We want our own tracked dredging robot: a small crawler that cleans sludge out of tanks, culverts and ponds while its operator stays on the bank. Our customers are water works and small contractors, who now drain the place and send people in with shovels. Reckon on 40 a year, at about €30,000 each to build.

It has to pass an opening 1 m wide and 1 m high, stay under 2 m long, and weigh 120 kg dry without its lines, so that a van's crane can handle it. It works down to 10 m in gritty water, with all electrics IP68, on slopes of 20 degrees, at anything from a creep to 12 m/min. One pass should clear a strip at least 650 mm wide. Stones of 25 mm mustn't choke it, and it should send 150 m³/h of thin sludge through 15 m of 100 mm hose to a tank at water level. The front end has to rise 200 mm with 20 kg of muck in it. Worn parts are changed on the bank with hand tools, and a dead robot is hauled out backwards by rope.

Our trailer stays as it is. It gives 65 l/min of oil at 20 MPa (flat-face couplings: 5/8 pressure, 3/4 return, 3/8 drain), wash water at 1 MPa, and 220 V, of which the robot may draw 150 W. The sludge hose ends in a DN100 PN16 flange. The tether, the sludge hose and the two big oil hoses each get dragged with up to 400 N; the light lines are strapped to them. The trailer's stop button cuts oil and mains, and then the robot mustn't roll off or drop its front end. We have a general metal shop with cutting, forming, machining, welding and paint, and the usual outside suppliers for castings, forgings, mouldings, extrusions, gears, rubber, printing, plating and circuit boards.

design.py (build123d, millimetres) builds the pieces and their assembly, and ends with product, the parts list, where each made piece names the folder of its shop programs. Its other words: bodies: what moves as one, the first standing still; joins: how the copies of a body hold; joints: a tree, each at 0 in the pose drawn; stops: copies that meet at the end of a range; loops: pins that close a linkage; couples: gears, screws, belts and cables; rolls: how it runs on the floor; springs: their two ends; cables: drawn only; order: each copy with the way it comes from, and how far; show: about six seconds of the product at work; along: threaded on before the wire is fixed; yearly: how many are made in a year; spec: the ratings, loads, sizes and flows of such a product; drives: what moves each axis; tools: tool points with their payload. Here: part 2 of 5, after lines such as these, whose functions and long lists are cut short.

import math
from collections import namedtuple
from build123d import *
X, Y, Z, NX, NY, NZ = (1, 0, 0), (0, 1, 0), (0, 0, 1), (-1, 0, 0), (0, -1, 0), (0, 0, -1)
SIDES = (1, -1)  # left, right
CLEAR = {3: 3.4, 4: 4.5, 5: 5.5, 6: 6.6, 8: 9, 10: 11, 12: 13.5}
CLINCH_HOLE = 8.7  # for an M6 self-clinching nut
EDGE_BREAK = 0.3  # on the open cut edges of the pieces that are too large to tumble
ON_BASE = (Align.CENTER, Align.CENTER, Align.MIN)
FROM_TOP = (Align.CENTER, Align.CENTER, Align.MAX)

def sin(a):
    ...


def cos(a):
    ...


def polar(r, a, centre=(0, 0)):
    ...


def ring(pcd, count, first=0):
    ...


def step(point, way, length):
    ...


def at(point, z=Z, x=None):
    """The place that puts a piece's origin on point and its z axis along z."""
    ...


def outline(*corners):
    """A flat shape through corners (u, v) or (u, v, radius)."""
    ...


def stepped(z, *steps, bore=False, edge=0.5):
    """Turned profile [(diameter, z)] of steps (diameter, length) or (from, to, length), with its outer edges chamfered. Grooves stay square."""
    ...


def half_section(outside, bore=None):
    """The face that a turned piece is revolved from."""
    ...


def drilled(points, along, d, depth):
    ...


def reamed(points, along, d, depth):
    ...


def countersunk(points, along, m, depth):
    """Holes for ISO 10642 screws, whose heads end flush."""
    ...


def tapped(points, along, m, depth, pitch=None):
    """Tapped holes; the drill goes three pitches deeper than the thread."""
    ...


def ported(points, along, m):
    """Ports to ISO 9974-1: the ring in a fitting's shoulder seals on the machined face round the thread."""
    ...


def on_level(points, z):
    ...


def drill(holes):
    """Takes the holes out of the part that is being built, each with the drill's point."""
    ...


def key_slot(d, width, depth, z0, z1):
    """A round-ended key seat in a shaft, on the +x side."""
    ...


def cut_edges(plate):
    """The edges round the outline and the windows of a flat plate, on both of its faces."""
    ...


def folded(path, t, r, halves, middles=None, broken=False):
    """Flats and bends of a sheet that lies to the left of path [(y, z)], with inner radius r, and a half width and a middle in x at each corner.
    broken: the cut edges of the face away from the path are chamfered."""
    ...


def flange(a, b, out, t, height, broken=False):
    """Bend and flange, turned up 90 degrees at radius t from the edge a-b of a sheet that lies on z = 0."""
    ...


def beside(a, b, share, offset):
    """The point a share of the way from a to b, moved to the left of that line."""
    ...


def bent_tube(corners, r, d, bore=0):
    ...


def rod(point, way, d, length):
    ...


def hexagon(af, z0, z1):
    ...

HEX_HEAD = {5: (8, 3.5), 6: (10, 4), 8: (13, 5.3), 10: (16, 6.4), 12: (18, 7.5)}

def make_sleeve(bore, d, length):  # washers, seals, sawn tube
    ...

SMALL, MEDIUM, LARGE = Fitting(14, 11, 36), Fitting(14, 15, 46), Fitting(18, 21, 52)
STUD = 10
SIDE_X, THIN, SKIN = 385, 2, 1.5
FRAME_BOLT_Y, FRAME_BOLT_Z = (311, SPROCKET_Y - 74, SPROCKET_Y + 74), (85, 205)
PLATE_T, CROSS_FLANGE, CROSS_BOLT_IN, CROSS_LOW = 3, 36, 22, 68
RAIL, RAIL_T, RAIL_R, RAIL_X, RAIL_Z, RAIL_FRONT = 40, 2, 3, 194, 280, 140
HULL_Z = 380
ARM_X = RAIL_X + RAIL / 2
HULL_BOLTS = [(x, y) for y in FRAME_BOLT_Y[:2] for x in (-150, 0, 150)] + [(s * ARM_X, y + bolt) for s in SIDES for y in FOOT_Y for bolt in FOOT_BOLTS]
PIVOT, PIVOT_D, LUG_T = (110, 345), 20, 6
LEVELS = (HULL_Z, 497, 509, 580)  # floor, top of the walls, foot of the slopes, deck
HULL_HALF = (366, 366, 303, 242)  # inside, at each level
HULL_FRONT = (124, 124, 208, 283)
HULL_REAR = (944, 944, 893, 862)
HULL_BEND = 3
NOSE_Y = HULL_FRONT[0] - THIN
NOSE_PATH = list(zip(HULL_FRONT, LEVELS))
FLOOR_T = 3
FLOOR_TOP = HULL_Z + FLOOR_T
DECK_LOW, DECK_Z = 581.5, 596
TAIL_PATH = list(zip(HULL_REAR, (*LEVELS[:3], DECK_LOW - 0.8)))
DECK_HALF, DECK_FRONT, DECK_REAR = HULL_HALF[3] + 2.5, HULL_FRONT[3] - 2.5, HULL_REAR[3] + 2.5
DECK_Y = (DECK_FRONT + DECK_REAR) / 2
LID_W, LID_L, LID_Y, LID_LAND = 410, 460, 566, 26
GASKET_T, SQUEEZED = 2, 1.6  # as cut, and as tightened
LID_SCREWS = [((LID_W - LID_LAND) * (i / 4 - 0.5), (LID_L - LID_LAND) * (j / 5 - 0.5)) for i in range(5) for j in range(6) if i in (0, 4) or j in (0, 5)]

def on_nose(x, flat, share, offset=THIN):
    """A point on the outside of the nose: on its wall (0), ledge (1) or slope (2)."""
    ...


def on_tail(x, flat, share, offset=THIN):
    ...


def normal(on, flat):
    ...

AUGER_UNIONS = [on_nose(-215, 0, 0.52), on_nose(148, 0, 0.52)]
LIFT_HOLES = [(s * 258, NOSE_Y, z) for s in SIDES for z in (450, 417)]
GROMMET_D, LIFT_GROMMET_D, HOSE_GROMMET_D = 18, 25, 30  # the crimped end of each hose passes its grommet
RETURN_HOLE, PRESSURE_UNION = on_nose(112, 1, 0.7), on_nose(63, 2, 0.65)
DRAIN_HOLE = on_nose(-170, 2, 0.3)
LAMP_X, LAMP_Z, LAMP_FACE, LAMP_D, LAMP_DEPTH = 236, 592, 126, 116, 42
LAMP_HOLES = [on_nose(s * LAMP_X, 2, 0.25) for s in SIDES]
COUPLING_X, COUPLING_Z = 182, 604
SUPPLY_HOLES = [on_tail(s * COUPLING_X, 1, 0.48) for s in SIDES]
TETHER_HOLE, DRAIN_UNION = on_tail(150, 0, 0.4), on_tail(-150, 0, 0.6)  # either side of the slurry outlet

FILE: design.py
MANIFOLD_Y, BOX_Y = 485, 735
MANIFOLD_SCREWS = [(x, y) for x in (-84, 84) for y in (-18, 18)]
BOX_SCREWS = [(x, y) for x in (-92, 92) for y in (-12, 36)]
RIB_X, HULL_EARTH, HULL_ANODE = 127, (-120, 745), (0, 575)


def through(points, way, d):
    return [rod(step(p, way, -4), way, d, 8) for p in points]


def make_grommet(d):
    with BuildPart() as p:
        revolve(half_section([(d - 1, -THIN - 3), (d + 3, -THIN), (d, -THIN), (d, 0), (d + 6, 0), (d + 6, 2)], [(d - 5, -THIN - 3), (d - 5, 2)]), Axis.Z)
    return p.part


# The pump's return hose slides in a bell-mouthed guide on the nose's ledge
hose_guide_outside = stepped(-THIN, (HOSE_GROMMET_D - 0.2, THIN), (34, 8), (31, 22), (34, 8), edge=0.3)
hose_guide_bore = [(28.6, -THIN), (27.6, 2), (27.6, 30), (31, 38)]


def make_hose_guide():
    with BuildPart() as p:
        revolve(half_section(hose_guide_outside, hose_guide_bore), Axis.Z)
    return p.part


def make_hull_nose(broken=True):
    with BuildPart() as p:
        add(folded(NOSE_PATH, THIN, HULL_BEND, HULL_HALF, broken=broken))
        add(through(AUGER_UNIONS, Y, 20.5) + through(LIFT_HOLES, Y, LIFT_GROMMET_D), mode=Mode.SUBTRACT)
        add(through([RETURN_HOLE], normal(on_nose, 1), HOSE_GROMMET_D) + through([PRESSURE_UNION], normal(on_nose, 2), 24.5), mode=Mode.SUBTRACT)
        add(through(LAMP_HOLES, normal(on_nose, 2), GROMMET_D) + through([DRAIN_HOLE], normal(on_nose, 2), LIFT_GROMMET_D), mode=Mode.SUBTRACT)
    return p.part


def make_hull_tail(broken=True):
    with BuildPart() as p:
        add(folded(TAIL_PATH[::-1], THIN, HULL_BEND, HULL_HALF[::-1], broken=broken))
        add(through(SUPPLY_HOLES, normal(on_tail, 1), HOSE_GROMMET_D) + through([TETHER_HOLE], Y, 16.2) + through([DRAIN_UNION], Y, 20.5), mode=Mode.SUBTRACT)
    return p.part


def make_hull_side(s, broken):
    """Drawn with x along the robot; the left side's x points to the rear."""
    with BuildPart() as p:
        add(folded([(-h, z) for h, z in zip(HULL_HALF, (*LEVELS[:3], DECK_LOW - 1))], SKIN, HULL_BEND, [(b - a) / 2 for a, b in zip(HULL_FRONT, HULL_REAR)], [s * (a + b) / 2 for a, b in zip(HULL_FRONT, HULL_REAR)], broken))
    return p.part


def make_hull_side_left(broken=True):
    return make_hull_side(1, broken)


def make_hull_side_right(broken=True):
    return make_hull_side(-1, broken)


def make_hull_floor(broken=True):  # open, so that the hull floods and drains
    with BuildPart() as p:
        with BuildSketch():
            with Locations((0, HULL_FRONT[0])):
                Rectangle(2 * HULL_HALF[0], HULL_REAR[0] - HULL_FRONT[0], align=(Align.CENTER, Align.MIN))
            beside_middle = [(245, 327, 824, 214), (264, 204, 303, 86), (132, 866, 928, 104), (297, 840, 928, 110), (72, 552, 592, 88)]
            middle = [(0, 160, 295, 370), (0, 327, 440, 236), (0, 452, 540, 140), (0, 604, 690, 236), (0, 706, 830, 160), (0, 866, 928, 104)]
            for x, y0, y1, width in middle + [(s * x, *rest) for x, *rest in beside_middle for s in SIDES]:
                with Locations((x, (y0 + y1) / 2)):
                    RectangleRounded(width, y1 - y0, 18, mode=Mode.SUBTRACT)
            with Locations(*HULL_BOLTS, HULL_EARTH):
                Circle(CLINCH_HOLE / 2, mode=Mode.SUBTRACT)
            with Locations(*[(x, MANIFOLD_Y + y) for x, y in MANIFOLD_SCREWS], HULL_ANODE):
                Circle(CLEAR[6] / 2, mode=Mode.SUBTRACT)
            with Locations(*[(x, BOX_Y + y) for x, y in BOX_SCREWS]):
                Circle(CLEAR[4] / 2, mode=Mode.SUBTRACT)
        extrude(amount=FLOOR_T)
        if broken:
            chamfer(cut_edges(p.part), EDGE_BREAK)
    return p.part


def make_floor_rib():  # carries the valves and the box
    front, rear = FRAME_BOLT_Y[0] + 17, FRAME_BOLT_Y[1] - 25
    with BuildPart() as p:
        extrude(outline((front, HULL_Z), (front, HULL_Z - 10), (front + 80, HULL_Z - 24), (rear - 80, HULL_Z - 24), (rear, HULL_Z - 10), (rear, HULL_Z)), amount=PLATE_T)
    return p.part


def make_hull_deck():
    """Drawn upside down, its lips up. Its corners stay open, and let the air out."""
    w, l = DECK_HALF - 2 * SKIN, (DECK_REAR - DECK_FRONT) / 2 - 2 * SKIN
    with BuildPart() as p:
        with BuildSketch():
            Rectangle(2 * w, 2 * l)
            with Locations((0, LID_Y - DECK_Y)):
                RectangleRounded(LID_W - 2 * LID_LAND, LID_L - 2 * LID_LAND, 10, mode=Mode.SUBTRACT)
                with Locations(*LID_SCREWS):
                    Circle(CLINCH_HOLE / 2, mode=Mode.SUBTRACT)
        extrude(amount=SKIN)
        for s in SIDES:
            add(flange((s * w, 1 - l, 0), (s * w, l - 1, 0), (s, 0, 0), SKIN, DECK_Z - DECK_LOW))
            add(flange((1 - w, s * l, 0), (w - 1, s * l, 0), (0, s, 0), SKIN, DECK_Z - DECK_LOW))
    return p.part


def make_lid(gasket=False, broken=True):
    with BuildPart() as p:
        with BuildSketch():
            RectangleRounded(LID_W, LID_L, 8)
            if gasket:
                RectangleRounded(LID_W - 2 * LID_LAND, LID_L - 2 * LID_LAND, 10, mode=Mode.SUBTRACT)
            with Locations(*LID_SCREWS):
                Circle(3.5, mode=Mode.SUBTRACT)
        extrude(amount=GASKET_T if gasket else SKIN)
        if broken:
            chamfer(cut_edges(p.part), EDGE_BREAK)
    return p.part


def make_lid_gasket():
    return make_lid(gasket=True, broken=False)


# Clevises of the lift cylinders
CYLINDER_X, EYE_W, CLEVIS_T, EYE_PIN = 322, 20, 6, 16
CLEVIS_X = (CYLINDER_X - EYE_W / 2 - 0.5 - CLEVIS_T, CYLINDER_X + EYE_W / 2 + 0.5)
BASE_PIN, ROD_PIN = (88, 476), (-156, 364)
PAD_LOW, PAD_HIGH = 426, 494
clevis_holes = reamed([(*BASE_PIN, CLEVIS_T)], NZ, EYE_PIN, CLEVIS_T + 2)


def make_clevis_pad():
    with BuildPart() as p:
        with BuildSketch():
            RectangleRounded(56, PAD_HIGH - PAD_LOW, 4)
        extrude(amount=CLEVIS_T)
    return p.part


def make_clevis_cheek():  # its lower corner is rounded clear of the barrel's end
    back = NOSE_Y - CLEVIS_T
    with BuildPart() as p:
        extrude(outline((back, PAD_LOW + 6), (back, PAD_HIGH), (BASE_PIN[0] - 18, PAD_HIGH, 12), (BASE_PIN[0] - 18, BASE_PIN[1] - 20, 25)), amount=CLEVIS_T)
        drill(clevis_holes)
    return p.part


def make_nose_gusset():
    with BuildPart() as p:
        with BuildSketch():
            add(outline((HULL_FRONT[0], FLOOR_TOP + 8), (HULL_FRONT[0] + 8, FLOOR_TOP), (280, FLOOR_TOP), (280, FLOOR_TOP + 12),
                        *[on_nose(0, 1, share, 0)[1:] for share in (0.62, 0.07)], (HULL_FRONT[0], 492)))
            add(outline((146, 405, 7), (240, 405, 7), (166, 482, 7), (146, 480, 7)), mode=Mode.SUBTRACT)
        extrude(amount=PLATE_T)
    return p.part


def make_tail_gusset():  # behind each socket of the bail
    with BuildPart() as p:
        with BuildSketch():
            add(outline((HULL_REAR[0], FLOOR_TOP + 8), (HULL_REAR[0] - 8, FLOOR_TOP), (895, FLOOR_TOP), (846, 505), (846, 560),
                        on_tail(0, 2, 0.85, 0)[1:], TAIL_PATH[2], on_tail(0, 1, 0.1, 0)[1:], (HULL_REAR[0], 492)))
            add(outline((908, 405, 7), (926, 405, 7), (926, 480, 10), (874, 490, 10)), mode=Mode.SUBTRACT)
        extrude(amount=PLATE_T)
    return p.part


def make_tether_eye():  # the tether's cable grip is shackled here; it spans the tail from floor to ledge, beside a foot of the hull
    wall, z = TETHER_HOLE[1:]
    with BuildPart() as p:
        with BuildSketch():
            add(outline((wall, HULL_Z), (wall + 46, z - 16, 14), (wall + 46, z + 16, 14), (wall, LEVELS[1] - 5)))
            with Locations((wall + 28, z)):
                Circle(7, mode=Mode.SUBTRACT)
        extrude(amount=CLEVIS_T)
    return p.part


def make_tether_socket():  # z = 0 on the hull's outside; its lead is moulded in
    with BuildPart() as p:
        revolve(half_section([(16, -14), (16, 0), (20, 0), (20, 34)], [(10, -14), (10, -6), (0, -6), (0, 26), (16, 26), (16, 34)]), Axis.Z)
        add(hexagon(24, 0, 10))
    return p.part


# Lamps
LAMP_BACK = LAMP_FACE + LAMP_DEPTH
LAMP_SCREWS = [(x, 22) for x in (-11, 11)]
LEDS = [(0, 0)] + ring(52, 6, 30)
lamp_holes = tapped(on_level(LAMP_SCREWS, 0), Z, 5, 10)


def make_lamp_body():
    with BuildPart() as p:
        revolve(half_section([(70, 0), (96, 8), (104, 20), (LAMP_D, 20), (LAMP_D, LAMP_DEPTH - 4), (LAMP_D - 8, LAMP_DEPTH), (88, LAMP_DEPTH), (84, LAMP_DEPTH - 4), (84, LAMP_DEPTH - 8)]), Axis.Z)
        with Locations(*on_level(LEDS, LAMP_DEPTH - 8)):
            Cylinder(7.5, 4, align=ON_BASE)
        add(rod((0, -8, 0), NZ, 12, 10))
        drill(lamp_holes)
    return p.part


def make_lamp_mask():
    with BuildPart() as p:
        with BuildSketch(Plane.XY.offset(LAMP_DEPTH - 8)):
            Circle(42)
            with Locations(*LEDS):
                Circle(7.5, mode=Mode.SUBTRACT)
        extrude(amount=3)
    return p.part


def make_lamp_bracket():
    """Its origin lies on the lamp's back, z to the rear, y up."""
    half, foot = 27, [on_nose(0, 2, share)[1:] for share in (0.52, 0.12)]
    side = [(LAMP_BACK, LAMP_Z - 40), (LAMP_BACK, LAMP_Z + 34), (LAMP_BACK + 40, LAMP_Z + 34), *foot, (LAMP_BACK + 22, LAMP_Z - 40)]
    with BuildPart() as p:
        with Locations((0, -3)):
            Box(2 * half, 74, PLATE_T, align=ON_BASE)
        for s in SIDES:
            add(flange((s * half, -40, 0), (s * half, 34, 0), (s, 0, 0), PLATE_T, 3 * PLATE_T))
            cheek = [(s * (half + PLATE_T), z - LAMP_Z, max(y - LAMP_BACK, 2 * PLATE_T)) for y, z in side]
            extrude(Face(Wire.make_polygon(cheek)), PLATE_T, dir=(s, 0, 0))
        add([rod((x, y, 0), Z, CLEAR[5], PLATE_T) for x, y in LAMP_SCREWS] + [rod((0, -8, 0), Z, 14, PLATE_T)], mode=Mode.SUBTRACT)
    return p.part


# Jetting water: an inlet tee behind the deck, and a pipe down each side
PIPE_D, PIPE_T, PIPE_BEND, PIPE_X, PIPE_Z, PIPE_FRONT = 20, 2, 50, 334, 532, 140
TEE_Y, TEE_Z, TEE_LENGTH, TEE_BAR, TEE_REAR = 888, 606, 56, 30, 30
STAND_Y, STAND_T = (198, 490), 8
water_tee_holes = (drilled([(TEE_LENGTH / 2, 0, 0)], NX, PIPE_D + 0.2, 6) + drilled([(-TEE_LENGTH / 2, 0, 0)], X, PIPE_D + 0.2, 6)
                   + drilled([(TEE_LENGTH / 2, 0, 0)], NX, PIPE_D - 2 * PIPE_T, TEE_LENGTH) + ported([(0, TEE_REAR, 0)], NY, LARGE.m) + drilled([(0, TEE_REAR, 0)], NY, 12, TEE_REAR))


def water_pipe_corners(s):
    return [(s * PIPE_X, PIPE_FRONT, PIPE_Z), (s * PIPE_X, 862, PIPE_Z), (s * 238, TEE_Y, TEE_Z), (s * (TEE_LENGTH / 2 - 5.8), TEE_Y, TEE_Z)]


def make_water_pipe(s=1):
    with BuildPart() as p:
        add(bent_tube(water_pipe_corners(s), PIPE_BEND, PIPE_D, PIPE_D - 2 * PIPE_T))
    return p.part


def make_water_pipe_left():
    return make_water_pipe(1)


def make_water_pipe_right():
    return make_water_pipe(-1)


def make_water_tee():
    with BuildPart() as p:
        with Locations((0, -TEE_BAR / 2, 0)):
            Box(TEE_LENGTH, TEE_BAR / 2 + TEE_REAR, TEE_BAR, align=(Align.CENTER, Align.MIN, Align.CENTER))
        drill(water_tee_holes)
    return p.part


def make_pipe_stand():
    """Its origin lies on the pipe's axis, x outward."""
    ledge = [beside((HULL_HALF[2], LEVELS[2]), (HULL_HALF[1], LEVELS[1]), share, SKIN) for share in (0.35, 0.65)]
    (u0, v0), (u1, v1) = [(x - PIPE_X, z - PIPE_Z) for x, z in ledge]
    with BuildPart() as p:
        with BuildSketch():
            add(outline((u0, v0), (u1, v1), (u1, 0), (u0, 0)))
            Circle(PIPE_D / 2 + 7)
            Circle(PIPE_D / 2 + 0.2, mode=Mode.SUBTRACT)
        extrude(amount=STAND_T / 2, both=True)
    return p.part


def make_pipe_union():  # cutting-ring union with the hose's ferrule; z = 0 at the pipe's end
    with BuildPart() as p:
        revolve(half_section([(25, -30), (25, 8), (21, 8), (21, 14), (26, 14), (26, 55)], [(PIPE_D, -30), (PIPE_D, 0), (14, 0), (14, 55)]), Axis.Z)
        add(hexagon(30, -26, -8).cut(rod((0, 0, -30), Z, 24, 30)))
    return p.part


# Oil couplings on two brackets behind the hull, each with a strainer
GUARD_FRONT, GUARD_REAR, GUARD_LOW, GUARD_TOP, GUARD_HALF = 1085, 1165, 552, 638, 33
NECK_Y, NECK_LOW, NECK_TOP = 1030, 548, 576  # the guard runs on under the strainer to the hull, and makes a channel with its cheeks that bears the shore hose's pull
STRAINER_LENGTH, CAP_SCREWS = 72, ring(62, 8)
SPIGOT_D, SPIGOT_LENGTH, CAP_T = 34, 34, 10  # the coupler seals on the spigot's end, so far back that a hand gets round its sleeve
GUARD_SCREWS, BASKET_Z, BASKET_LENGTH = ring(49, 4, 45), 18, 45
STRAINER_BORE, CAP_LAND, CAP_GROOVE_D, CAP_RING_ROOM, BACK_UP_T = 48, 2.4, 44.8, 2.8, 1.4  # the cap's groove holds an O-ring and, on its dry side, a back-up ring
strainer_body_outside = stepped(-SPIGOT_LENGTH, (SPIGOT_D, SPIGOT_LENGTH), (62, 8), (82, 7), (76, 4), (82, 7), (76, 14), (73, 3), (76, STRAINER_LENGTH - 43), edge=1)
strainer_body_bore = stepped(-SPIGOT_LENGTH, (20.5, BASKET_Z + SPIGOT_LENGTH), (STRAINER_BORE, STRAINER_LENGTH - BASKET_Z), bore=True)
strainer_body_holes = tapped([(0, 0, -SPIGOT_LENGTH)], Z, 22, 20, 1.5) + tapped(on_level(CAP_SCREWS, STRAINER_LENGTH), NZ, 6, 17) + tapped(on_level(GUARD_SCREWS, 0), Z, 5, 11)
strainer_cap_outside = stepped(-9, (47.95, CAP_LAND), (CAP_GROOVE_D, CAP_RING_ROOM + BACK_UP_T), (47.95, CAP_LAND), (74, CAP_T), (46, 5), (40, 3), (46, 3), (40, 3), (46, 2), (46, 40, 4))  # two ring grooves on its boss
strainer_cap_holes = drilled(on_level(CAP_SCREWS, CAP_T), NZ, CLEAR[6], CAP_T + 1) + ported([(0, 0, 30)], NZ, LARGE.m) + drilled([(0, 0, 30)], NZ, 14, 40)
CAP_Y = GUARD_FRONT - STRAINER_LENGTH
SUPPLY_RISE = CAP_Y - 30 - SUPPLY_HOLES[0][1]


def make_coupling_cheek():
    foot = [on_tail(0, flat, share)[1:] for flat, share in ((0, 0.8), (0, 1), (1, 0), (1, 0.9), (2, 0.08), (2, 0.9))]
    with BuildPart() as p:
        extrude(outline(*foot, (GUARD_FRONT, NECK_TOP, 8), (GUARD_FRONT, GUARD_TOP, 4), (GUARD_REAR, GUARD_TOP, 4), (GUARD_REAR, GUARD_LOW, 4), (GUARD_FRONT, NECK_LOW - 7, 60), (NECK_Y + 3, NECK_LOW - 7, 30)), amount=PLATE_T)
    return p.part


def make_coupling_guard():
    with BuildPart() as p:
        add(folded([(GUARD_REAR, GUARD_TOP), (GUARD_FRONT, GUARD_TOP), (GUARD_FRONT, NECK_LOW), (NECK_Y, NECK_LOW), on_tail(0, 0, 0.9)[1:]], PLATE_T, PLATE_T, [GUARD_HALF] * 5))
        add(through([(0, GUARD_FRONT, COUPLING_Z)], Y, SPIGOT_D + 0.6), mode=Mode.SUBTRACT)
        add(through([(x, GUARD_FRONT, COUPLING_Z + z) for x, z in GUARD_SCREWS], Y, CLEAR[5]), mode=Mode.SUBTRACT)
    return p.part


def make_strainer_body():
    with BuildPart() as p:
        revolve(half_section(strainer_body_outside, strainer_body_bore), Axis.Z)
        drill(strainer_body_holes)
    return p.part


def make_strainer_cap():
    with BuildPart() as p:
        revolve(half_section(strainer_cap_outside), Axis.Z)
        drill(strainer_cap_holes)
    return p.part


def make_strainer_basket():
    """Open toward the coupler; the cap holds it down by its feet. The oil passes the mesh in its wall, which is drawn as windows"""
    with BuildPart() as p:
        revolve(half_section([(47.8, 0), (47.8, 3), (36, 3), (36, 38)], [(33, 0), (33, 36), (0, 36), (0, 38)]), Axis.Z)
        with Locations((0, 0, 19)), PolarLocations(17, 6):
            Box(6, 14, 28, mode=Mode.SUBTRACT)
        with Locations((0, 0, 38)), PolarLocations(15, 3):
            Cylinder(2.5, BASKET_LENGTH - 38, align=ON_BASE)
    return p.part


def make_oil_coupler(d, af, m=22):  # ISO 16028 flat-face nipple; each line has a size of its own, so that none can be crossed
    with BuildPart() as p:
        revolve(half_section([(m, -16), (m, 0), (d, 0), (d, 40), (d - 3, 42), (d - 3, 46), (d, 48), (d, 62)]), Axis.Z)
        add(hexagon(af, 0, 22))
        Hole(d / 4)
    return p.part


def make_drain_coupler():  # on a bulkhead union
    with BuildPart() as p:
        add(make_oil_coupler(19.7, 26, 20))
        add(make_sleeve(8, 18, 18).moved(Pos(0, 0, -34)))
    return p.part


# Recovery bail
BAIL_HALF, BAIL_D, BAIL_TILT, SOCKET_D, SOCKET_LENGTH, BAIL_REACH = 66, 20, 36, 30, 165, 210
BAIL_WAY = (0, cos(BAIL_TILT), sin(BAIL_TILT))
SOCKET_MITRE = BAIL_TILT - math.degrees(math.atan2(normal(on_tail, 2)[2], normal(on_tail, 2)[1]))
bail_corners = [(-BAIL_HALF, 0, SOCKET_LENGTH - 40), (-BAIL_HALF, 0, BAIL_REACH), (BAIL_HALF, 0, BAIL_REACH), (BAIL_HALF, 0, SOCKET_LENGTH - 40)]
BAIL_BEND, SOCKET_T = 40, 4.9


def make_bail_socket():
    with BuildPart() as p:
        with Locations((0, 0, -20)):
            add(make_sleeve(SOCKET_D - 2 * SOCKET_T, SOCKET_D, SOCKET_LENGTH + 20))
        split(bisect_by=Plane(origin=(0, 0, 0), z_dir=(0, sin(SOCKET_MITRE), cos(SOCKET_MITRE))))
    return p.part


def make_bail():
    with BuildPart() as p:
        add(bent_tube(bail_corners, BAIL_BEND, BAIL_D))
    return p.part


def make_bulkhead_union(m, hose, elbow=False):
    """z = 0 on the hull's outside. An elbow's hose leaves along +x."""
    with BuildPart() as p:
        revolve(half_section([(m - 2, -34), (m - 2, -16), (m, -16), (m, 12)] + ([] if elbow else [(m - 3, 12), (m - 3, 22), (hose + 4, 22), (hose + 4, 50)])), Axis.Z)
        add(hexagon(m + 6, 0, 9))
        if elbow:
            add(bent_tube(PRESSURE_ELBOW, 20, 20))
            add(rod(PRESSURE_ELBOW[-1], Vector(PRESSURE_ELBOW[-2]) - Vector(PRESSURE_ELBOW[-1]), hose + 3, 18))
            add(bent_tube([(0, 0, -34), *PRESSURE_ELBOW[1:]], 20, 12), mode=Mode.SUBTRACT)
        else:
            Hole(m / 4)
    return p.part


SLOPE_TILT = math.degrees(math.atan2(LEVELS[3] - LEVELS[2], HULL_FRONT[3] - HULL_FRONT[2]))
UNION_RISE, UNION_REACH, UNION_TILT, UNION_SWING = 82, 72, 10, 12  # the elbow points up and to the left, along its hose's loop
PRESSURE_ELBOW = [(0, 0, 10), (0, 0, UNION_RISE), step((0, 0, UNION_RISE), (cos(SLOPE_TILT - UNION_TILT), -sin(UNION_SWING), -sin(SLOPE_TILT - UNION_TILT)), UNION_REACH)]

# ---------------------------------------------------------------- valves and electrics
# The inlet meets the side ports of the pump's valve and of the reducing valve, whose nose feeds gallery P. Each directional valve takes P at its middle port,
# gives its two lines at the other two, and drains through its nose into gallery T. The relief valve leads from the lift's lowering line into T.
Cavity = namedtuple("Cavity", "thread pitch thread_depth seat lands ports")  # lands: diameter and depth; ports: depth
C08_2 = Cavity(19.05, 1.5875, 12.7, 20.6, ((17.5, 18), (12.7, 29)), (14.7,))  # the common cartridge cavities: size 08 with 3/4-16 UNF
C08_4 = C08_2._replace(lands=((17.5, 18), (15.88, 32.2), (14.28, 46.5), (12.7, 56)), ports=(14.7, 29, 43.3))
C10_2 = Cavity(22.225, 1.814, 15.9, 23.95, ((20.5, 23), (15.88, 33.3)), (18.3,))  # size 10 with 7/8-14 UNF
C10_3 = C10_2._replace(lands=((20.5, 21.7), (17.48, 37.5), (15.88, 47.6)), ports=(18.3, 34))
SEAT_DEPTH, SEAT_ANGLE, RAMP_ANGLE = 2.5, 15, 30  # the O-ring's cone at the mouth (ISO 11926), and the ramp that leads each seal onto its land
MANIFOLD = (256, 68, 85)
HALF_X, HALF_Y, BLOCK_TOP = MANIFOLD[0] / 2, MANIFOLD[1] / 2, MANIFOLD[2]
SECTION, ROW_Y, RELIEF_X = dict(zip(("lift", "right", "auger", "left"), range(-67, 54, 40))), 3, -101
PORT_A, GALLERY_P, PORT_B = [BLOCK_TOP - depth for depth in C08_4.ports]  # heights
P_Y, T_Y, GALLERY_T, PUMP_LINE, WAY_D = -13.5, -3, 15, 34, 6
PUMP_VALVE_AT, STEP_X = (HALF_X - C10_3.ports[1], 17, GALLERY_P + C10_2.ports[0]), 70
REDUCER_AT, SENSOR_M = (HALF_X, P_Y, GALLERY_P), 16
CAVITIES = [*[(C08_4, (x, ROW_Y, BLOCK_TOP), NZ) for x in SECTION.values()], (C08_2, (RELIEF_X, ROW_Y, BLOCK_TOP), NZ), (C10_2, PUMP_VALVE_AT, NZ), (C10_3, REDUCER_AT, NX)]
REAR_PORTS = [(SECTION[name], HALF_Y, z) for name in ("left", "right", "lift") for z in (PORT_A, PORT_B)]
LIFT_PORTS = [(SECTION["lift"], -HALF_Y, z) for z in (PORT_A, PORT_B)]
AUGER_PORTS = [(SECTION["auger"], -HALF_Y, z) for z in (PORT_A, PORT_B)]
PUMP_PORTS = [(PUMP_VALVE_AT[0], -HALF_Y, PUMP_LINE), (58, -HALF_Y, GALLERY_T)]
SUPPLY_PORTS = [(HALF_X, PUMP_VALVE_AT[1], GALLERY_P), (-HALF_X, T_Y, GALLERY_T)]
SENSOR_PORTS = [(SECTION["auger"], HALF_Y, PORT_A), (HALF_X, T_Y, GALLERY_T)]  # pressure in the auger's feeding line, temperature in gallery T
GALLERY_END = (-HALF_X, P_Y, GALLERY_P)  # shut by a screw plug
CROSS_WAYS = [  # each is shut by an expander plug
    *drilled([(x, -HALF_Y, GALLERY_P) for x in SECTION.values()], Y, WAY_D, HALF_Y + ROW_Y), *drilled([(PUMP_VALVE_AT[0], -HALF_Y, GALLERY_P)], Y, WAY_D, HALF_Y + PUMP_VALVE_AT[1] - 4),
    *drilled([(-HALF_X, ROW_Y, PORT_A)], X, WAY_D, HALF_X + SECTION["lift"] - 4), *drilled([(HALF_X - C10_3.ports[0], T_Y - 6, 0)], Z, WAY_D, GALLERY_P - 4)]
galleries = [*drilled([GALLERY_END], X, 11, HALF_X + 1), *drilled([REDUCER_AT], NX, 11, HALF_X + 1), *drilled(SUPPLY_PORTS[1:], X, 14, HALF_X + 1), *drilled(SENSOR_PORTS[1:], NX, 14, HALF_X + 1)]
noses = drilled([point for _, point, _ in CAVITIES[:5]], NZ, 11, BLOCK_TOP - GALLERY_T) + drilled([PUMP_VALVE_AT], NZ, 12, PUMP_VALVE_AT[2] - PUMP_LINE + 2)
manifold_holes = [
    *ported(SUPPLY_PORTS[:1], NX, LARGE.m), *drilled(SUPPLY_PORTS[:1], NX, 9, C10_3.ports[1]), *ported(SUPPLY_PORTS[1:], X, LARGE.m), *ported([GALLERY_END], X, SENSOR_M), *ported(SENSOR_PORTS[1:], NX, SENSOR_M),
    *ported(SENSOR_PORTS[:1], NY, SENSOR_M), *drilled(SENSOR_PORTS[:1], NY, WAY_D, HALF_Y - ROW_Y),
    *ported(REAR_PORTS, NY, SMALL.m), *drilled(REAR_PORTS, NY, WAY_D, HALF_Y - ROW_Y), *ported(LIFT_PORTS + AUGER_PORTS, Y, SMALL.m), *drilled(LIFT_PORTS + AUGER_PORTS, Y, WAY_D, HALF_Y + ROW_Y),
    *ported(PUMP_PORTS, Y, LARGE.m), *drilled(PUMP_PORTS[:1], Y, 11, HALF_Y + PUMP_VALVE_AT[1]), *drilled(PUMP_PORTS[1:], Y, 11, HALF_Y + T_Y),
    *tapped(on_level(MANIFOLD_SCREWS, 0), Z, 6, 12), *CROSS_WAYS]
# Pockets in the front (-1) and the rear (1) take out what lies 5 or more from the oil: side, x from and to, z from and to, depth
POCKETS = [(1, -76, 76, -8, 28, 19), (1, -12, 38, 14, 56, 18), (1, -136, -81, 24, 93, 15), (1, 92, 136, -8, 22, 23), (-1, -76, 42, -8, 28, 19), (-1, -52, -2, 14, 44, 19),
           (-1, -52, -2, 68, 93, 21), (-1, 28, 108, 72, 93, 21), (-1, -136, -92, -8, 42, 16), (-1, -136, -81, 70, 93, 21), (-1, -106, -81, 24, 93, 10), (-1, 28, 44, 14, 93, 10)]
POCKET_R = 7
VALVE_PLUG = (0, 34, 34)


def ramp(wide, narrow):
    """Length of the ramp between two lands."""
    return (wide - narrow) / 2 * cos(RAMP_ANGLE) / sin(RAMP_ANGLE)


def cavity_room(c):
    """z runs into the block from the face that the cartridge sits on."""
    profile = [(c.seat, -1), (c.seat, 0), (c.seat - 2 * SEAT_DEPTH * sin(SEAT_ANGLE) / cos(SEAT_ANGLE), SEAT_DEPTH), (c.thread, SEAT_DEPTH), (c.thread, c.thread_depth), (c.lands[0][0], c.thread_depth)]
    for (wide, depth), (narrow, _) in zip(c.lands, c.lands[1:]):
        profile += [(wide, depth), (narrow, depth + ramp(wide, narrow))]
    return Solid.revolve(half_section(profile + [c.lands[-1]]), 360, Axis.Z)


def manifold_pocket(side, x0, x1, z0, z1):
    return Plane(((x0 + x1) / 2, side * HALF_Y, (z0 + z1) / 2), X, (0, side, 0)) * RectangleRounded(x1 - x0, z1 - z0, POCKET_R)


def manifold_step():
    """The block's top is stepped down at its left end, to the seat of the pump's valve."""
    return Pos(STEP_X, 0, PUMP_VALVE_AT[2]) * RectangleRounded(HALF_X - STEP_X + 10, 2 * HALF_Y + 20, 9, align=(Align.MIN, Align.CENTER))


def make_manifold():
    pockets, seat = [(manifold_pocket(*place), depth) for *place, depth in POCKETS], manifold_step()
    with BuildPart() as p:
        Box(*MANIFOLD, align=ON_BASE)
        for pocket, depth in pockets:
            extrude(pocket, amount=-depth, mode=Mode.SUBTRACT)
        extrude(seat, amount=BLOCK_TOP, mode=Mode.SUBTRACT)
        for cavity, point, way in CAVITIES:
            add(at(point, way) * cavity_room(cavity), mode=Mode.SUBTRACT)
        drill(galleries + noses + manifold_holes)
    return p.part


def make_valve(c, coils):
    """A cartridge that seals on each land of its cavity, with a waist at each port; z = 0 on the manifold."""
    top, nose = 12 + 40 * coils if coils else 34, [(c.thread, 0), (c.thread, c.thread_depth - 3)]
    for (wide, depth), (d, _), end in zip(c.lands, c.lands[1:], [port - 4 for port in c.ports[1:]] + [c.lands[-1][1] - 1]):
        start = depth + ramp(wide, d)
        nose += [(d - 3, nose[-1][1]), (d - 3, start), (d - 0.06, start), (d - 0.06, end)]
    with BuildPart() as p:
        revolve(half_section([*[(d, -depth) for d, depth in nose[::-1]], (16, 0), (16, top + 8)]), Axis.Z)
        add(hexagon(round(c.thread + 3), 0, 10))
        for k in range(coils):
            add(rod((0, 0, 12 + 40 * k), Z, 36, 38))
        if coils:  # a cap with an O-ring closes the tube, and the leads are moulded into one boot
            add([rod((0, 0, top - 2), Z, 26, 10), rod(VALVE_PLUG, NY, 11, 24), rod(step(VALVE_PLUG, NY, 8), NY, 16, 16)])
    return p.part


def make_screw_plug():  # ISO 9974-4, with a sealing ring in its shoulder
    with BuildPart() as p:
        revolve(half_section([(SENSOR_M, -STUD), (SENSOR_M, 0), (22, 0), (22, 5)]), Axis.Z)
        add(hexagon(8, -2, 5), mode=Mode.SUBTRACT)
    return p.part

def make_oil_sensor():
    with BuildPart() as p:
        revolve(half_section([(SENSOR_M, -9), (SENSOR_M, 0), (17, 0), (17, 34), (11, 34), (11, 44)]), Axis.Z)
        add(hexagon(22, 0, 8))
    return p.part


BOX, BOX_FLOOR, LEDGE_Z, BOX_CORNER = (202, 134, 50), 3, 14, 10
BOX_INSIDE, BOX_RIM, RIM_H, RIM_CORNER = (192, 124), (216, 147), 8, 4
BOX_RING, BOX_CORD, BOX_GROOVE = (BOX_INSIDE[0] + 6, BOX_INSIDE[1] + 6, BOX_CORNER + 3), 2, (2.5, 1.5)  # the cover's O-ring lies inside its screws; width and depth of its groove
BOX_WELLS = [(-47.5, 73), (43.5, 85)]  # middle and width of the wells between the ledges
BOX_COVER_SCREWS = [(x, y) for x in (-104, 104) for y in (-68, 0, 68)] + [(x, y) for x in (-35, 35) for y in (-70, 70)]
BOARD, BOARD_CORNER, BOARD_Y, STANDOFF = (190, 66, 1.6), 8, -26, 6
BOARD_SCREWS = [(x, y) for x in (-90, -5, 90) for y in (-8, 27)]
SUPPLY_UNIT, SUPPLY_AT = (102, 51, 29), (42.5, 34.5)
SUPPLY_SCREWS = [(x, y) for x in (-47.5, 47.5) for y in (-20, 20)]
EARTH_SCREW, TILT_SCREW, BOX_EARTH = (-90, 50), (-90, 22), (-BOX[0] / 2, -50, 8)
GLAND_X, GLAND_Z = range(-80, 81, 20), 28
TETHER_GLAND = (-40, BOX[1] / 2, 28)
box_holes = [
    *tapped(on_level(BOX_COVER_SCREWS, BOX[2]), NZ, 4, RIM_H + 2), *tapped([(x, BOARD_Y + y, LEDGE_Z) for x, y in BOARD_SCREWS], NZ, 3, 7),
    *tapped([(SUPPLY_AT[0] + x, SUPPLY_AT[1] + y, LEDGE_Z) for x, y in SUPPLY_SCREWS] + on_level([EARTH_SCREW, TILT_SCREW], LEDGE_Z), NZ, 3, 7),
    *tapped([(x, -BOX[1] / 2, GLAND_Z) for x in GLAND_X], Y, 12, 8, 1.5), *tapped([TETHER_GLAND], NY, 16, 8, 1.5), *tapped(on_level(BOX_SCREWS, 0), Z, 4, 8),
    *tapped([BOX_EARTH], X, 6, 10.5)]


def box_ring(offset=0):
    return outline(*[(u * (BOX_RING[0] / 2 + offset), v * (BOX_RING[1] / 2 + offset), BOX_RING[2] + offset) for u, v in ((1, 1), (-1, 1), (-1, -1), (1, -1))])


def make_electronics_box():
    with BuildPart() as p:
        Box(*BOX, align=ON_BASE)
        with BuildSketch(Plane.XY.offset(BOX[2])):
            RectangleRounded(*BOX_RIM, RIM_CORNER)
        extrude(amount=-RIM_H)
        with BuildSketch(Plane.XY.offset(BOX[2])):
            add(box_ring(BOX_GROOVE[0] / 2))
            add(box_ring(-BOX_GROOVE[0] / 2), mode=Mode.SUBTRACT)
        extrude(amount=-BOX_GROOVE[1], mode=Mode.SUBTRACT)
        with BuildSketch(Plane.XY.offset(LEDGE_Z)):
            RectangleRounded(*BOX_INSIDE, BOX_CORNER)
        extrude(amount=BOX[2], mode=Mode.SUBTRACT)
        with BuildSketch(Plane.XY.offset(BOX_FLOOR)):
            for x, width in BOX_WELLS:
                with Locations((x, 0)):
                    RectangleRounded(width, BOX_INSIDE[1], BOX_CORNER)
        extrude(amount=LEDGE_Z, mode=Mode.SUBTRACT)
        drill(box_holes)
    return p.part


def make_box_cover():
    with BuildPart() as p:
        with BuildSketch():
            RectangleRounded(BOX_RIM[0] + 3, BOX_RIM[1] + 3, 5)
            with Locations(*BOX_COVER_SCREWS):
                Circle(CLEAR[4] / 2, mode=Mode.SUBTRACT)
        extrude(amount=PLATE_T)
    return p.part


def make_box_o_ring():
    path = box_ring().outer_wire()
    with BuildPart() as p:
        add(Solid.sweep(Face(Wire.make_circle(BOX_CORD / 2, Plane(path @ 0, z_dir=path % 0))), path))
    return p.part


def make_standoff():
    with BuildPart() as p:
        add(hexagon(5.5, 0, STANDOFF))
        Cylinder(1.5, 5, align=FROM_TOP)
        add(rod((0, 0, STANDOFF), NZ, 3, 5.2), mode=Mode.SUBTRACT)
    return p.part


def make_control_board():
    with BuildPart() as p:
        with BuildSketch():
            RectangleRounded(*BOARD[:2], BOARD_CORNER)
            with Locations(*BOARD_SCREWS):
                Circle(1.6, mode=Mode.SUBTRACT)
        extrude(amount=BOARD[2])
    return p.part


def make_power_supply():
    with BuildPart() as p:
        with BuildSketch():
            RectangleRounded(*SUPPLY_UNIT[:2], 8)
            with Locations(*SUPPLY_SCREWS):
                Circle(CLEAR[3] / 2, mode=Mode.SUBTRACT)
        extrude(amount=3)
        Box(SUPPLY_UNIT[0] - 18, SUPPLY_UNIT[1] - 3, SUPPLY_UNIT[2], align=ON_BASE)
    return p.part


def make_tilt_sensor():
    with BuildPart() as p:
        with Locations((-4, 0, 0)):
            Box(30, 16, 3, align=(Align.MIN, Align.CENTER, Align.MIN))
        with Locations((16, 0, 0)):
            Box(20, 16, 10, align=ON_BASE)
        Hole(CLEAR[3] / 2)
    return p.part


# ---------------------------------------------------------------- head: hood, auger and chain drive
HOOD_HALF, CHEEK_T, HOOD_BEND = 386, 4, 4
CHEEK_FACE = HOOD_HALF + CHEEK_T
HOOD_PATH = [(-424, 57), (-235, 72), (-173, 143), (-173, 238), (-234, 300)]  # lip, floor, lower slope, back, upper slope
LIP_POINT, HOOD_BACK, ROOF_Z = HOOD_PATH[0], HOOD_PATH[2][0], HOOD_PATH[4][1]
ROOF_TOP, ROOF_FRONT, ROOF_REAR = ROOF_Z + PLATE_T, -314, HOOD_PATH[4][0] + 4
# Arms and lugs run up the hood's upper slope to the roof's edge, and are welded to both, so that they load the sheets in their planes
EAVE = beside(*HOOD_PATH[3:5], (ROOF_REAR - HOOD_BACK) / (HOOD_PATH[4][0] - HOOD_BACK), 0)
LAP_Y, LAP_HALF = ROOF_REAR + 15, 12  # the roof laps over each arm, on the left with a tab
AUGER, AUGER_D, AUGER_PITCH, CORE_D, CORE_HALF = (-282, 185), 200, 140, 57, 357
CHAIN_PITCH, CHAIN_TEETH, CHAIN_SPAN, LEAN = 19.05, 14, 9, 20  # ANSI 60H: 6.1 kN of pull at the motor's stall, and 48 kN to break it
CHAIN_ROLLER, CHAIN_INNER, CHAIN_PLATE, CHAIN_TAKE_UP = 11.91, 12.7, 18, 3  # the motor slides in slots to take up the chain; an open spanner reaches its bolts between cheek and chain
CHAIN_R = CHAIN_PITCH / (2 * sin(180 / CHAIN_TEETH))
CASE_R, CASE_LOW, CASE_HIGH, CASE_DEPTH, CASE_RING, CASE_RING_T, CASE_COVER_T = 68, -30, 168, 46, 12, 6, 3  # the closed case bears the water's pressure at the working depth
CASE_X = CHEEK_FACE + SQUEEZED


def on_case(u, v):
    """(y, z) of the point u behind the chain's middle line and v up it from the auger."""
    return (AUGER[0] + u * cos(LEAN) + v * sin(LEAN), AUGER[1] - u * sin(LEAN) + v * cos(LEAN))


MOTOR_AT = on_case(0, CHAIN_SPAN * CHAIN_PITCH)
CASE_SCREWS = [(s * u, v) for s in SIDES for u, v in ((60, CASE_HIGH), (60, 135), (60, 45), (48, CASE_LOW - 36))]
HOUSING_SCREWS = ring(78, 4, 45)
MOTOR_SCREWS = ring(82.55, 4, 45)  # four-bolt C flange with a pilot of 44.45
MOTOR_PILOT, MOTOR_SIDE, MOTOR_LENGTH, PAD_T = 44.45, 82, 215, 8
JOINT_T, JOINT_SQUEEZED = 0.5, 0.4  # thin gaskets under the motor and the auger's housings close the greased chain case
MOTOR_X = HOOD_HALF - PAD_T - JOINT_SQUEEZED
BAR_AT, BAR_D, BAR_T, BAR_HALF = (-348, 302), 26, 4, 372
NOZZLE_X, NOZZLE_TILT, CLAMP_X, CLAMP_W = (-298, -115, 115, 298), 30, 208, 25
CLAMP_SCREW_Y = (-300, -280)
TANK_AT, TANK_D, TANK_H = (-66, -130), 108, 52
DUCT_HALF, DUCT_REAR, LINER_Z, PUMP_EYE = 78, 60, 134, 110
# The hood's floor and lower slope, each with y along it and z into the hood
hood_floor, hood_slope = [Plane((0, *a), X, (0, a[1] - b[1], b[0] - a[0])).location for a, b in zip(HOOD_PATH, HOOD_PATH[1:3])]
SLOT, SLOT_PITCH, SLOTS, SLOT_Y = (32, 58), 40, 4, 41  # the grate passes no stone that the pump doesn't
GRATE_HALF, GRATE_T, GRATE_SCREWS = 103, 5, [(s * 93, y) for s in SIDES for y in (17, 47, 77)]  # a bar bears the auger's stall on a stone
EDGE_T, EDGE_W, EDGE_OUT, EDGE_BEVEL = 4, 32, 6, 3  # a wear steel edge lies under the lip, and is held by flush screws
EDGE_SCREWS = [(x, 13) for x in range(-360, 361, 60)]
lip_holes = countersunk([tuple((hood_floor * Pos(*p, PLATE_T)).position) for p in EDGE_SCREWS], tuple(-Plane(hood_floor).z_dir), 4, PLATE_T + 1)
cutting_edge_holes = tapped(on_level(EDGE_SCREWS, 0), NZ, 4, EDGE_T + 2)
HOOD_RIB_X, HOOD_RIB_T = 114, 5
VOLUTE_R, VOLUTE_T, BOLT_R = 130, 5, 142  # inside; 40 clear of the impeller
TAB_BOLTS, TAB_SEAM, TAB_T = [polar(BOLT_R, a) for a in (225, 315)], 30, 4  # two tabs tie the top of the casing to the hood; each is welded along a rib
LINER_BOLTS = [polar(r, a) for r, a in ((BOLT_R, 0), (188, 41), (BOLT_R, 100), (BOLT_R, 140), (BOLT_R, 180))]
ARM_ANODE = (20, 311)
ARM_T, BOSS_D, BOSS_LENGTH, BUSH_D = 8, 40, 36, 24


def make_hood_shell(sunk=True, broken=True):
    with BuildPart() as p:
        add(folded(HOOD_PATH, PLATE_T, HOOD_BEND, [HOOD_HALF] * 5, broken=broken))
        with BuildSketch(Plane(hood_slope)):  # the window before the grate
            with Locations((0, SLOT_Y)):
                RectangleRounded(2 * DUCT_HALF, SLOT[1] + 4, 6)
            with Locations(*GRATE_SCREWS):
                Circle(CLEAR[6] / 2)
        extrude(amount=PLATE_T + 1, both=True, mode=Mode.SUBTRACT)
        drill(lip_holes if sunk else [])
    return p.part


def make_cutting_edge(machined=True):  # z = 0 on the lip's underside
    with BuildPart() as p:
        with Locations((0, -EDGE_OUT)):
            Box(2 * HOOD_HALF - 2, EDGE_W, EDGE_T, align=(Align.CENTER, Align.MIN, Align.MAX))
        if machined:
            chamfer(p.edges().group_by(Axis.Y)[0].sort_by(Axis.Z)[-1], EDGE_BEVEL)
            chamfer(p.faces().sort_by(Axis.Z)[0].edges(), EDGE_BREAK)
            drill(cutting_edge_holes)
    return p.part


def make_hood_rib():  # it runs under the floor and up the back to the roof, beside the grate, and carries a tab of the pump
    lip, fold, knee, shoulder = HOOD_PATH[:4]
    with BuildPart() as p:
        extrude(outline(beside(lip, fold, 0.15, 0), fold, knee, shoulder, EAVE, (ROOF_REAR, ROOF_Z), (HOOD_BACK + 16, shoulder[1] + 16, 30), (HOOD_BACK + 18, knee[1] - 10, 30),
                        (fold[0] + 12, fold[1] - 20, 30), beside(lip, fold, 0.15, -EDGE_T)), amount=HOOD_RIB_T)
    return p.part


def make_hood_roof(broken=True):
    edge = ROOF_REAR
    tab = [(ARM_X + 3 * LAP_HALF, edge, 10), (ARM_X + LAP_HALF, LAP_Y, 10), (ARM_X - LAP_HALF, LAP_Y, 10), (ARM_X - 3 * LAP_HALF, edge, 10)]
    with BuildPart() as p:
        with BuildSketch():
            add(outline((-HOOD_HALF, ROOF_FRONT), (HOOD_HALF, ROOF_FRONT), (HOOD_HALF, edge), *tab, (62, edge, 6), (62, -125, 6), (-20, -64, 20), (-130, -64, 20), (-200, -170, 20), (-280, -170, 10), (-280, edge, 6), (-HOOD_HALF, edge)))
            with Locations(*[(s * CLAMP_X, y) for s in SIDES for y in CLAMP_SCREW_Y]):
                Circle(CLINCH_HOLE / 2, mode=Mode.SUBTRACT)
        extrude(amount=PLATE_T)
        if broken:
            chamfer(cut_edges(p.part).group_by(Axis.Z)[-1], EDGE_BREAK)
    return p.part


def motor_slots(centre, way):
    """The slots for the motor's pilot and screws; they run along way (degrees) from where the motor stands with a new chain."""
    with BuildSketch() as s:
        with Locations(polar(CHAIN_TAKE_UP / 2, way, centre)):
            SlotCenterToCenter(CHAIN_TAKE_UP, MOTOR_PILOT + 0.5, rotation=way)
            with Locations(*MOTOR_SCREWS):
                SlotCenterToCenter(CHAIN_TAKE_UP, CLEAR[10], rotation=way)
    return s.sketch


def make_cheek(broken, motor=False):
    crown, r = on_case(0, CASE_HIGH), CASE_R + 5
    lip = (LIP_POINT[0] - 2, LIP_POINT[1] - 1)
    front = math.degrees(math.atan2(lip[1] - crown[1], lip[0] - crown[0]) - math.acos(r / math.dist(lip, crown)))
    with BuildPart() as p:
        with BuildSketch():
            with BuildLine():
                Polyline(polar(r, front, crown), lip, (HOOD_PATH[1][0] + 2, HOOD_PATH[1][1] - 3), *HOOD_PATH[2:4], polar(r, -15, crown))
                ThreePointArc(polar(r, -15, crown), polar(r, 90, crown), polar(r, front, crown))
            make_face()
            with Locations(AUGER):
                Circle(32.15, mode=Mode.SUBTRACT)
                with Locations(*HOUSING_SCREWS):
                    Circle(CLEAR[6] / 2, mode=Mode.SUBTRACT)
            with Locations(*[on_case(*s) for s in CASE_SCREWS]):
                Circle(3, mode=Mode.SUBTRACT)
            if motor:
                add(motor_slots(MOTOR_AT, 90 - LEAN), mode=Mode.SUBTRACT)
        extrude(amount=CHEEK_T, dir=Z)
        if broken:
            chamfer(cut_edges(p.part), EDGE_BREAK)
    return p.part


def make_hood_cheek_left(broken=True):
    return make_cheek(broken)


def make_hood_cheek_right(broken=True):
    return make_cheek(broken, motor=True)


def make_motor_pad():  # welded to the cheek all round; drawn with x forward
    with BuildPart() as p:
        with BuildSketch():
            with Locations((0, 2)):
                RectangleRounded(MOTOR_SIDE + 8, MOTOR_SIDE + 6, 8)
            add(motor_slots((0, 0), 90 + LEAN), mode=Mode.SUBTRACT)
        extrude(amount=PAD_T)
    return p.part


def make_motor_gasket():
    with BuildPart() as p:
        with BuildSketch():
            RectangleRounded(MOTOR_SIDE, MOTOR_SIDE, 8)
            Circle(MOTOR_PILOT / 2 + 0.3, mode=Mode.SUBTRACT)
            with Locations(*MOTOR_SCREWS):
                Circle(CLEAR[10] / 2, mode=Mode.SUBTRACT)
        extrude(amount=JOINT_T)
    return p.part


def make_housing_gasket():
    with BuildPart() as p:
        with BuildSketch():
            Circle(46)
            Circle(32.3, mode=Mode.SUBTRACT)
            with Locations(*HOUSING_SCREWS):
                Circle(CLEAR[6] / 2, mode=Mode.SUBTRACT)
        extrude(amount=JOINT_T)
    return p.part


def make_lift_arm(broken=True):
    with BuildPart() as p:
        with BuildSketch():
            with BuildLine():
                Polyline(polar(30, 110, PIVOT), (-140, 281), (LAP_Y, ROOF_Z), (ROOF_REAR, ROOF_Z), EAVE, HOOD_PATH[3], HOOD_PATH[2], (-20, 265), polar(30, -70, PIVOT))
                ThreePointArc(polar(30, -70, PIVOT), polar(30, 20, PIVOT), polar(30, 110, PIVOT))
            make_face()
            with Locations(PIVOT):
                Circle(BOSS_D / 2 + 0.1, mode=Mode.SUBTRACT)
            with Locations(ARM_ANODE):
                Circle(CLEAR[6] / 2, mode=Mode.SUBTRACT)
            add(outline((-152, 184, 8), (-20, 292, 6), (-152, 252, 8)), mode=Mode.SUBTRACT)
        extrude(amount=ARM_T, dir=Z)
        if broken:
            chamfer(cut_edges(p.part), EDGE_BREAK)
    return p.part


arm_boss_outside = stepped(0, (BOSS_D, BOSS_LENGTH))
arm_boss_bore = stepped(0, (BUSH_D - 1, BOSS_LENGTH), bore=True, edge=1)
arm_boss_holes = reamed([(0, 0, BOSS_LENGTH)], NZ, BUSH_D, BOSS_LENGTH + 2)  # both bosses are reamed in line when the hood is welded
pivot_bush_outside = stepped(-1.5, (32, 1.5), (BUSH_D + 0.04, 16), edge=0.3)
pivot_bush_bore = stepped(-1.5, (PIVOT_D, 17.5), bore=True, edge=0.3)
PIVOT_GRIP, EYE_GRIP = RAIL + 12.4, 2 * CLEVIS_T + EYE_W + 1.4
pivot_pin_outside = stepped(-4, (28, 4), (PIVOT_D - 0.06, PIVOT_GRIP))
pivot_pin_holes = tapped([(0, 0, PIVOT_GRIP)], NZ, 8, 16) + drilled([(0, 0, pivot_pin_outside[0][1])], Z, 12, 28)  # the plain one lightens it
eye_pin_outside = stepped(-4, (22, 4), (EYE_PIN - 0.06, EYE_GRIP))
eye_pin_holes = tapped([(0, 0, EYE_GRIP)], NZ, 8, 16)
lug_holes = reamed([(*ROD_PIN, CLEVIS_T)], NZ, EYE_PIN, CLEVIS_T + 2)


def make_arm_boss():
    with BuildPart() as p:
        revolve(half_section(arm_boss_outside, arm_boss_bore), Axis.Z)
        drill(arm_boss_holes)
    return p.part


def make_pivot_bush():
    with BuildPart() as p:
        revolve(half_section(pivot_bush_outside, pivot_bush_bore), Axis.Z)
    return p.part


def make_pivot_pin():
    with BuildPart() as p:
        revolve(half_section(pivot_pin_outside), Axis.Z)
        drill(pivot_pin_holes)
    return p.part


def make_eye_pin():
    with BuildPart() as p:
        revolve(half_section(eye_pin_outside), Axis.Z)
        drill(eye_pin_holes)
    return p.part


def make_hood_lug(ear=False):
    """The left lugs reach forward over the roof; on the right the motor is there."""
    y, z = ROD_PIN
    foot = [(HOOD_BACK, 210), HOOD_PATH[3], EAVE, (ROOF_REAR, ROOF_TOP)]
    front = [(-292, ROOF_TOP), (-275, 352, 30), (y - 20, z + 19, 20)] if ear else [(y - 19, ROOF_TOP, 8), (y - 19, z + 19, 17)]
    with BuildPart() as p:
        with BuildSketch():
            add(outline(*foot, *front, (y + 19, z + 19, 17), (y + 19, 280, 30)))
            if ear:  # a closed window over the roof
                add(outline((-274, ROOF_TOP + 10, 4), (-262, 340, 16), (y - 28, 356, 8), (y - 44, ROOF_TOP + 10, 8)), mode=Mode.SUBTRACT)
        extrude(amount=CLEVIS_T)
        drill(lug_holes)
    return p.part


def make_hood_lug_left():
    return make_hood_lug(ear=True)


def make_hood_lug_right():
    return make_hood_lug()


# Suction box: grate, duct and the pump's liner are welded from wear plate, and are bolted to the hood as one piece that is changed when it is worn
DUCT_Z, DUCT_T, DUCT_BEND, LINER_T = 76, 3, 9, 4


def behind_grate(z):
    """(y, z) of the grate's back at a height."""
    low, high = [beside(*HOOD_PATH[1:3], share, -GRATE_T) for share in (0, 1)]
    return beside(low, high, (z - low[1]) / (high[1] - low[1]), 0)


DUCT_PATH = [(DUCT_REAR, LINER_Z), (DUCT_REAR - 58, DUCT_Z), behind_grate(DUCT_Z)]


def make_suction_grate():  # z = 0 on the hood's back
    with BuildPart() as p:
        with BuildSketch():
            left = [(GRATE_HALF, 4, 6), (GRATE_HALF, 87, 6), (DUCT_HALF + DUCT_T + 3, 95, 6)]
            add(outline(*left, *[(-c[0], *c[1:]) for c in left[::-1]]))
            with Locations((0, SLOT_Y)), GridLocations(SLOT_PITCH, 0, SLOTS, 1):
                RectangleRounded(*SLOT, 4, mode=Mode.SUBTRACT)
            with Locations(*GRATE_SCREWS):
                Circle(CLEAR[6] / 2, mode=Mode.SUBTRACT)
        extrude(amount=-GRATE_T)
    return p.part


def make_duct_floor():
    with BuildPart() as p:
        add(folded(DUCT_PATH, DUCT_T, DUCT_BEND, [DUCT_HALF] * 3))
    return p.part


def make_duct_side():
    low = DUCT_Z - DUCT_T
    with BuildPart() as p:
        extrude(outline(behind_grate(low), behind_grate(LINER_Z), (DUCT_REAR + 4, LINER_Z), (DUCT_PATH[1][0] + 1, low, DUCT_BEND)), amount=DUCT_T)
    return p.part


def make_pump_tab():  # its origin lies on the casing's bolt
    root = beside(*HOOD_PATH[3:5], (SEAL_Z - HOOD_PATH[3][1]) / (HOOD_PATH[4][1] - HOOD_PATH[3][1]), 0)[0] - TAB_BOLTS[0][1]
    half = HOOD_RIB_X - TAB_BOLTS[1][0]
    with BuildPart() as p:
        with BuildSketch():
            add(outline((-half, root), (half, root), (half, root + TAB_SEAM), (10, 10, 9), (-10, 10, 9), (-half, root + TAB_SEAM)))
            Circle(CLEAR[6] / 2, mode=Mode.SUBTRACT)
        extrude(amount=TAB_T)
    return p.part


# Auger: half turns of flight, right-handed on the left, feed two paddles
FLIGHT_T, FLIGHT_START, FLIGHT_COUNT, FLIGHT_PHASE = 3, 75, 4, {1: 13, -1: 129}
PADDLE_W, PADDLE_T, PADDLE_TILT = 120, 5, 215  # the paddles stand between two webs, and bear the motor's stall on a stone
CROSS_BOLT_X, CROSS_BOLT_D, STUB_D, PLUG_LENGTH = 339, 11, 32, 32  # fitted bolts in reamed holes
PLUG_NOSE = (38, 5)  # a plug's inner end is turned down: diameter and length
CORE_LENGTH = 2 * (CORE_HALF - 3)
auger_tube_holes = [h for s in SIDES for h in reamed([(CORE_D / 2, 0, CORE_LENGTH / 2 + s * CROSS_BOLT_X)], NX, CROSS_BOLT_D, CORE_D + 3)]
auger_plug_outside = stepped(0, PLUG_NOSE, (CORE_D - 4.2, PLUG_LENGTH - PLUG_NOSE[1] - 3), (CORE_D, 3))
auger_plug_bore = stepped(0, (STUB_D, PLUG_LENGTH), bore=True)
auger_plug_holes = reamed([(CORE_D / 2 - 2.1, 0, PLUG_LENGTH - CORE_HALF + CROSS_BOLT_X)], NX, CROSS_BOLT_D, CORE_D - 1)
STUB_X, AUGER_BEARING_X = CORE_HALF - PLUG_LENGTH, 375
stub_holes = reamed([(STUB_D / 2, 0, CROSS_BOLT_X)], NX, CROSS_BOLT_D, STUB_D + 3)
idle_stub_outside = stepped(STUB_X, (STUB_D - 0.05, AUGER_BEARING_X - STUB_X), (25, 14.5))
idle_stub_holes = stub_holes + tapped([(0, 0, AUGER_BEARING_X + 14.5)], NZ, 8, 16) + drilled([(0, 0, STUB_X)], Z, 22, PLUG_LENGTH)
WHEEL_X, WHEEL_LENGTH, TOOTH_X, TOOTH_W = AUGER_BEARING_X + 15, 36, 21, 12
drive_stub_outside = stepped(STUB_X, (STUB_D - 0.05, AUGER_BEARING_X - STUB_X), (25, 15), (25, 24.98, 1), (24.98, WHEEL_LENGTH - 1.5))
drive_stub_holes = stub_holes + tapped([(0, 0, WHEEL_X + WHEEL_LENGTH - 0.5)], NZ, 8, 16)
stub_key = (25, 8, 4, WHEEL_X + 1, WHEEL_X + 33)
# Each housing's seal faces the water with its lip, and lies with its back on the bearing's outer ring
auger_housing_outside = stepped(CORE_HALF + 2, (64, CHEEK_FACE + JOINT_SQUEEZED - CORE_HALF - 2), (92, 8 - JOINT_SQUEEZED))
auger_housing_bore = stepped(CORE_HALF + 2, (34, 6), (46.95, AUGER_BEARING_X - CORE_HALF - 8), (51.98, CHEEK_FACE + 8 - AUGER_BEARING_X), bore=True)
auger_housing_holes = tapped(on_level(HOUSING_SCREWS, CHEEK_FACE + 8), NZ, 6, 10)
chain_wheel_outside = stepped(0, (33, 2), (42, TOOTH_X - 2), (94, TOOTH_W), (42, WHEEL_LENGTH - TOOTH_X - TOOTH_W))
WHEEL_KEY = (25, 8, 3.3)  # bore, width, depth
WHEEL_RECESS = (54, 12, 7)  # a ring groove in the outer face: its middle diameter, width and depth
chain_wheel_bore = stepped(0, (WHEEL_KEY[0], WHEEL_LENGTH), bore=True)


def make_auger_tube():
    with BuildPart() as p:
        add(make_sleeve(CORE_D - 2 * THIN, CORE_D, CORE_LENGTH))
        drill(auger_tube_holes)
    return p.part


def flight_half(r):
    """Half the height of the flight at radius r, measured along the axis."""
    return FLIGHT_T / 2 * math.hypot(1, AUGER_PITCH / (2 * math.pi * r))


def make_flight(hand=1):
    inner, outer = CORE_D / 2 + 0.15, AUGER_D / 2
    radii = (inner, 45, outer)
    with BuildPart() as p:
        helix = Helix(AUGER_PITCH, AUGER_PITCH / 2 - 0.1, inner, lefthand=hand < 0, mode=Mode.PRIVATE)
        with BuildSketch(Plane.XZ):
            add(outline(*[(r, -flight_half(r)) for r in radii], *[(r, flight_half(r)) for r in radii[::-1]]))
        sweep(path=helix, is_frenet=True)
    return p.part


def make_flight_right_hand():
    return make_flight(1)


def make_flight_left_hand():
    return make_flight(-1)


def make_paddle():
    half = PADDLE_W / 2 - FLIGHT_T
    with BuildPart() as p:
        extrude(outline((CORE_D / 2, -half), (AUGER_D / 2, -half), (AUGER_D / 2, half), (CORE_D / 2, half)), amount=PADDLE_T / 2, both=True)
    return p.part


def make_paddle_web():
    tip = AUGER_D / 2 - 0.3
    with BuildPart() as p:
        with BuildSketch():
            add(outline((tip, -5), (tip, 5), (0, 41, 38), (-tip, 5), (-tip, -5), (0, -41, 38)))
            Circle(CORE_D / 2 + 0.15, mode=Mode.SUBTRACT)
        extrude(amount=FLIGHT_T)
    return p.part


def make_fitted_bolt():  # DIN 609, M10 x 70
    with BuildPart() as p:
        revolve(half_section([(10, -70), (10, -54), (CROSS_BOLT_D, -53), (CROSS_BOLT_D, 0)]), Axis.Z)
        add(hexagon(HEX_HEAD[10][0], 0, HEX_HEAD[10][1]))
    return p.part


def make_auger_plug():
    with BuildPart() as p:
        revolve(half_section(auger_plug_outside, auger_plug_bore), Axis.Z)
        drill(auger_plug_holes)
    return p.part


def make_idle_stub():
    with BuildPart() as p:
        revolve(half_section(idle_stub_outside), Axis.Z)
        drill(idle_stub_holes)
    return p.part


def make_drive_stub():
    with BuildPart() as p:
        revolve(half_section(drive_stub_outside), Axis.Z)
        drill(drive_stub_holes)
        add(key_slot(*stub_key), mode=Mode.SUBTRACT)
    return p.part


def make_auger_housing():
    with BuildPart() as p:
        revolve(half_section(auger_housing_outside, auger_housing_bore), Axis.Z)
        drill(auger_housing_holes)
    return p.part


def tooth_gap():
    """The room of one roller, on the +y side; the keyway lies under a tooth."""
    seat = [polar(CHAIN_ROLLER / 2 + 0.12, a, (0, CHAIN_R)) for a in (205, 270, 335)]
    flank = [polar(11, 90 + 25 * s, p) for s, p in zip(SIDES, seat[::2])]
    return Face(Wire([Edge.make_three_point_arc(*seat), Edge.make_line(seat[2], flank[1]), Edge.make_line(flank[1], flank[0]), Edge.make_line(flank[0], seat[0])]))
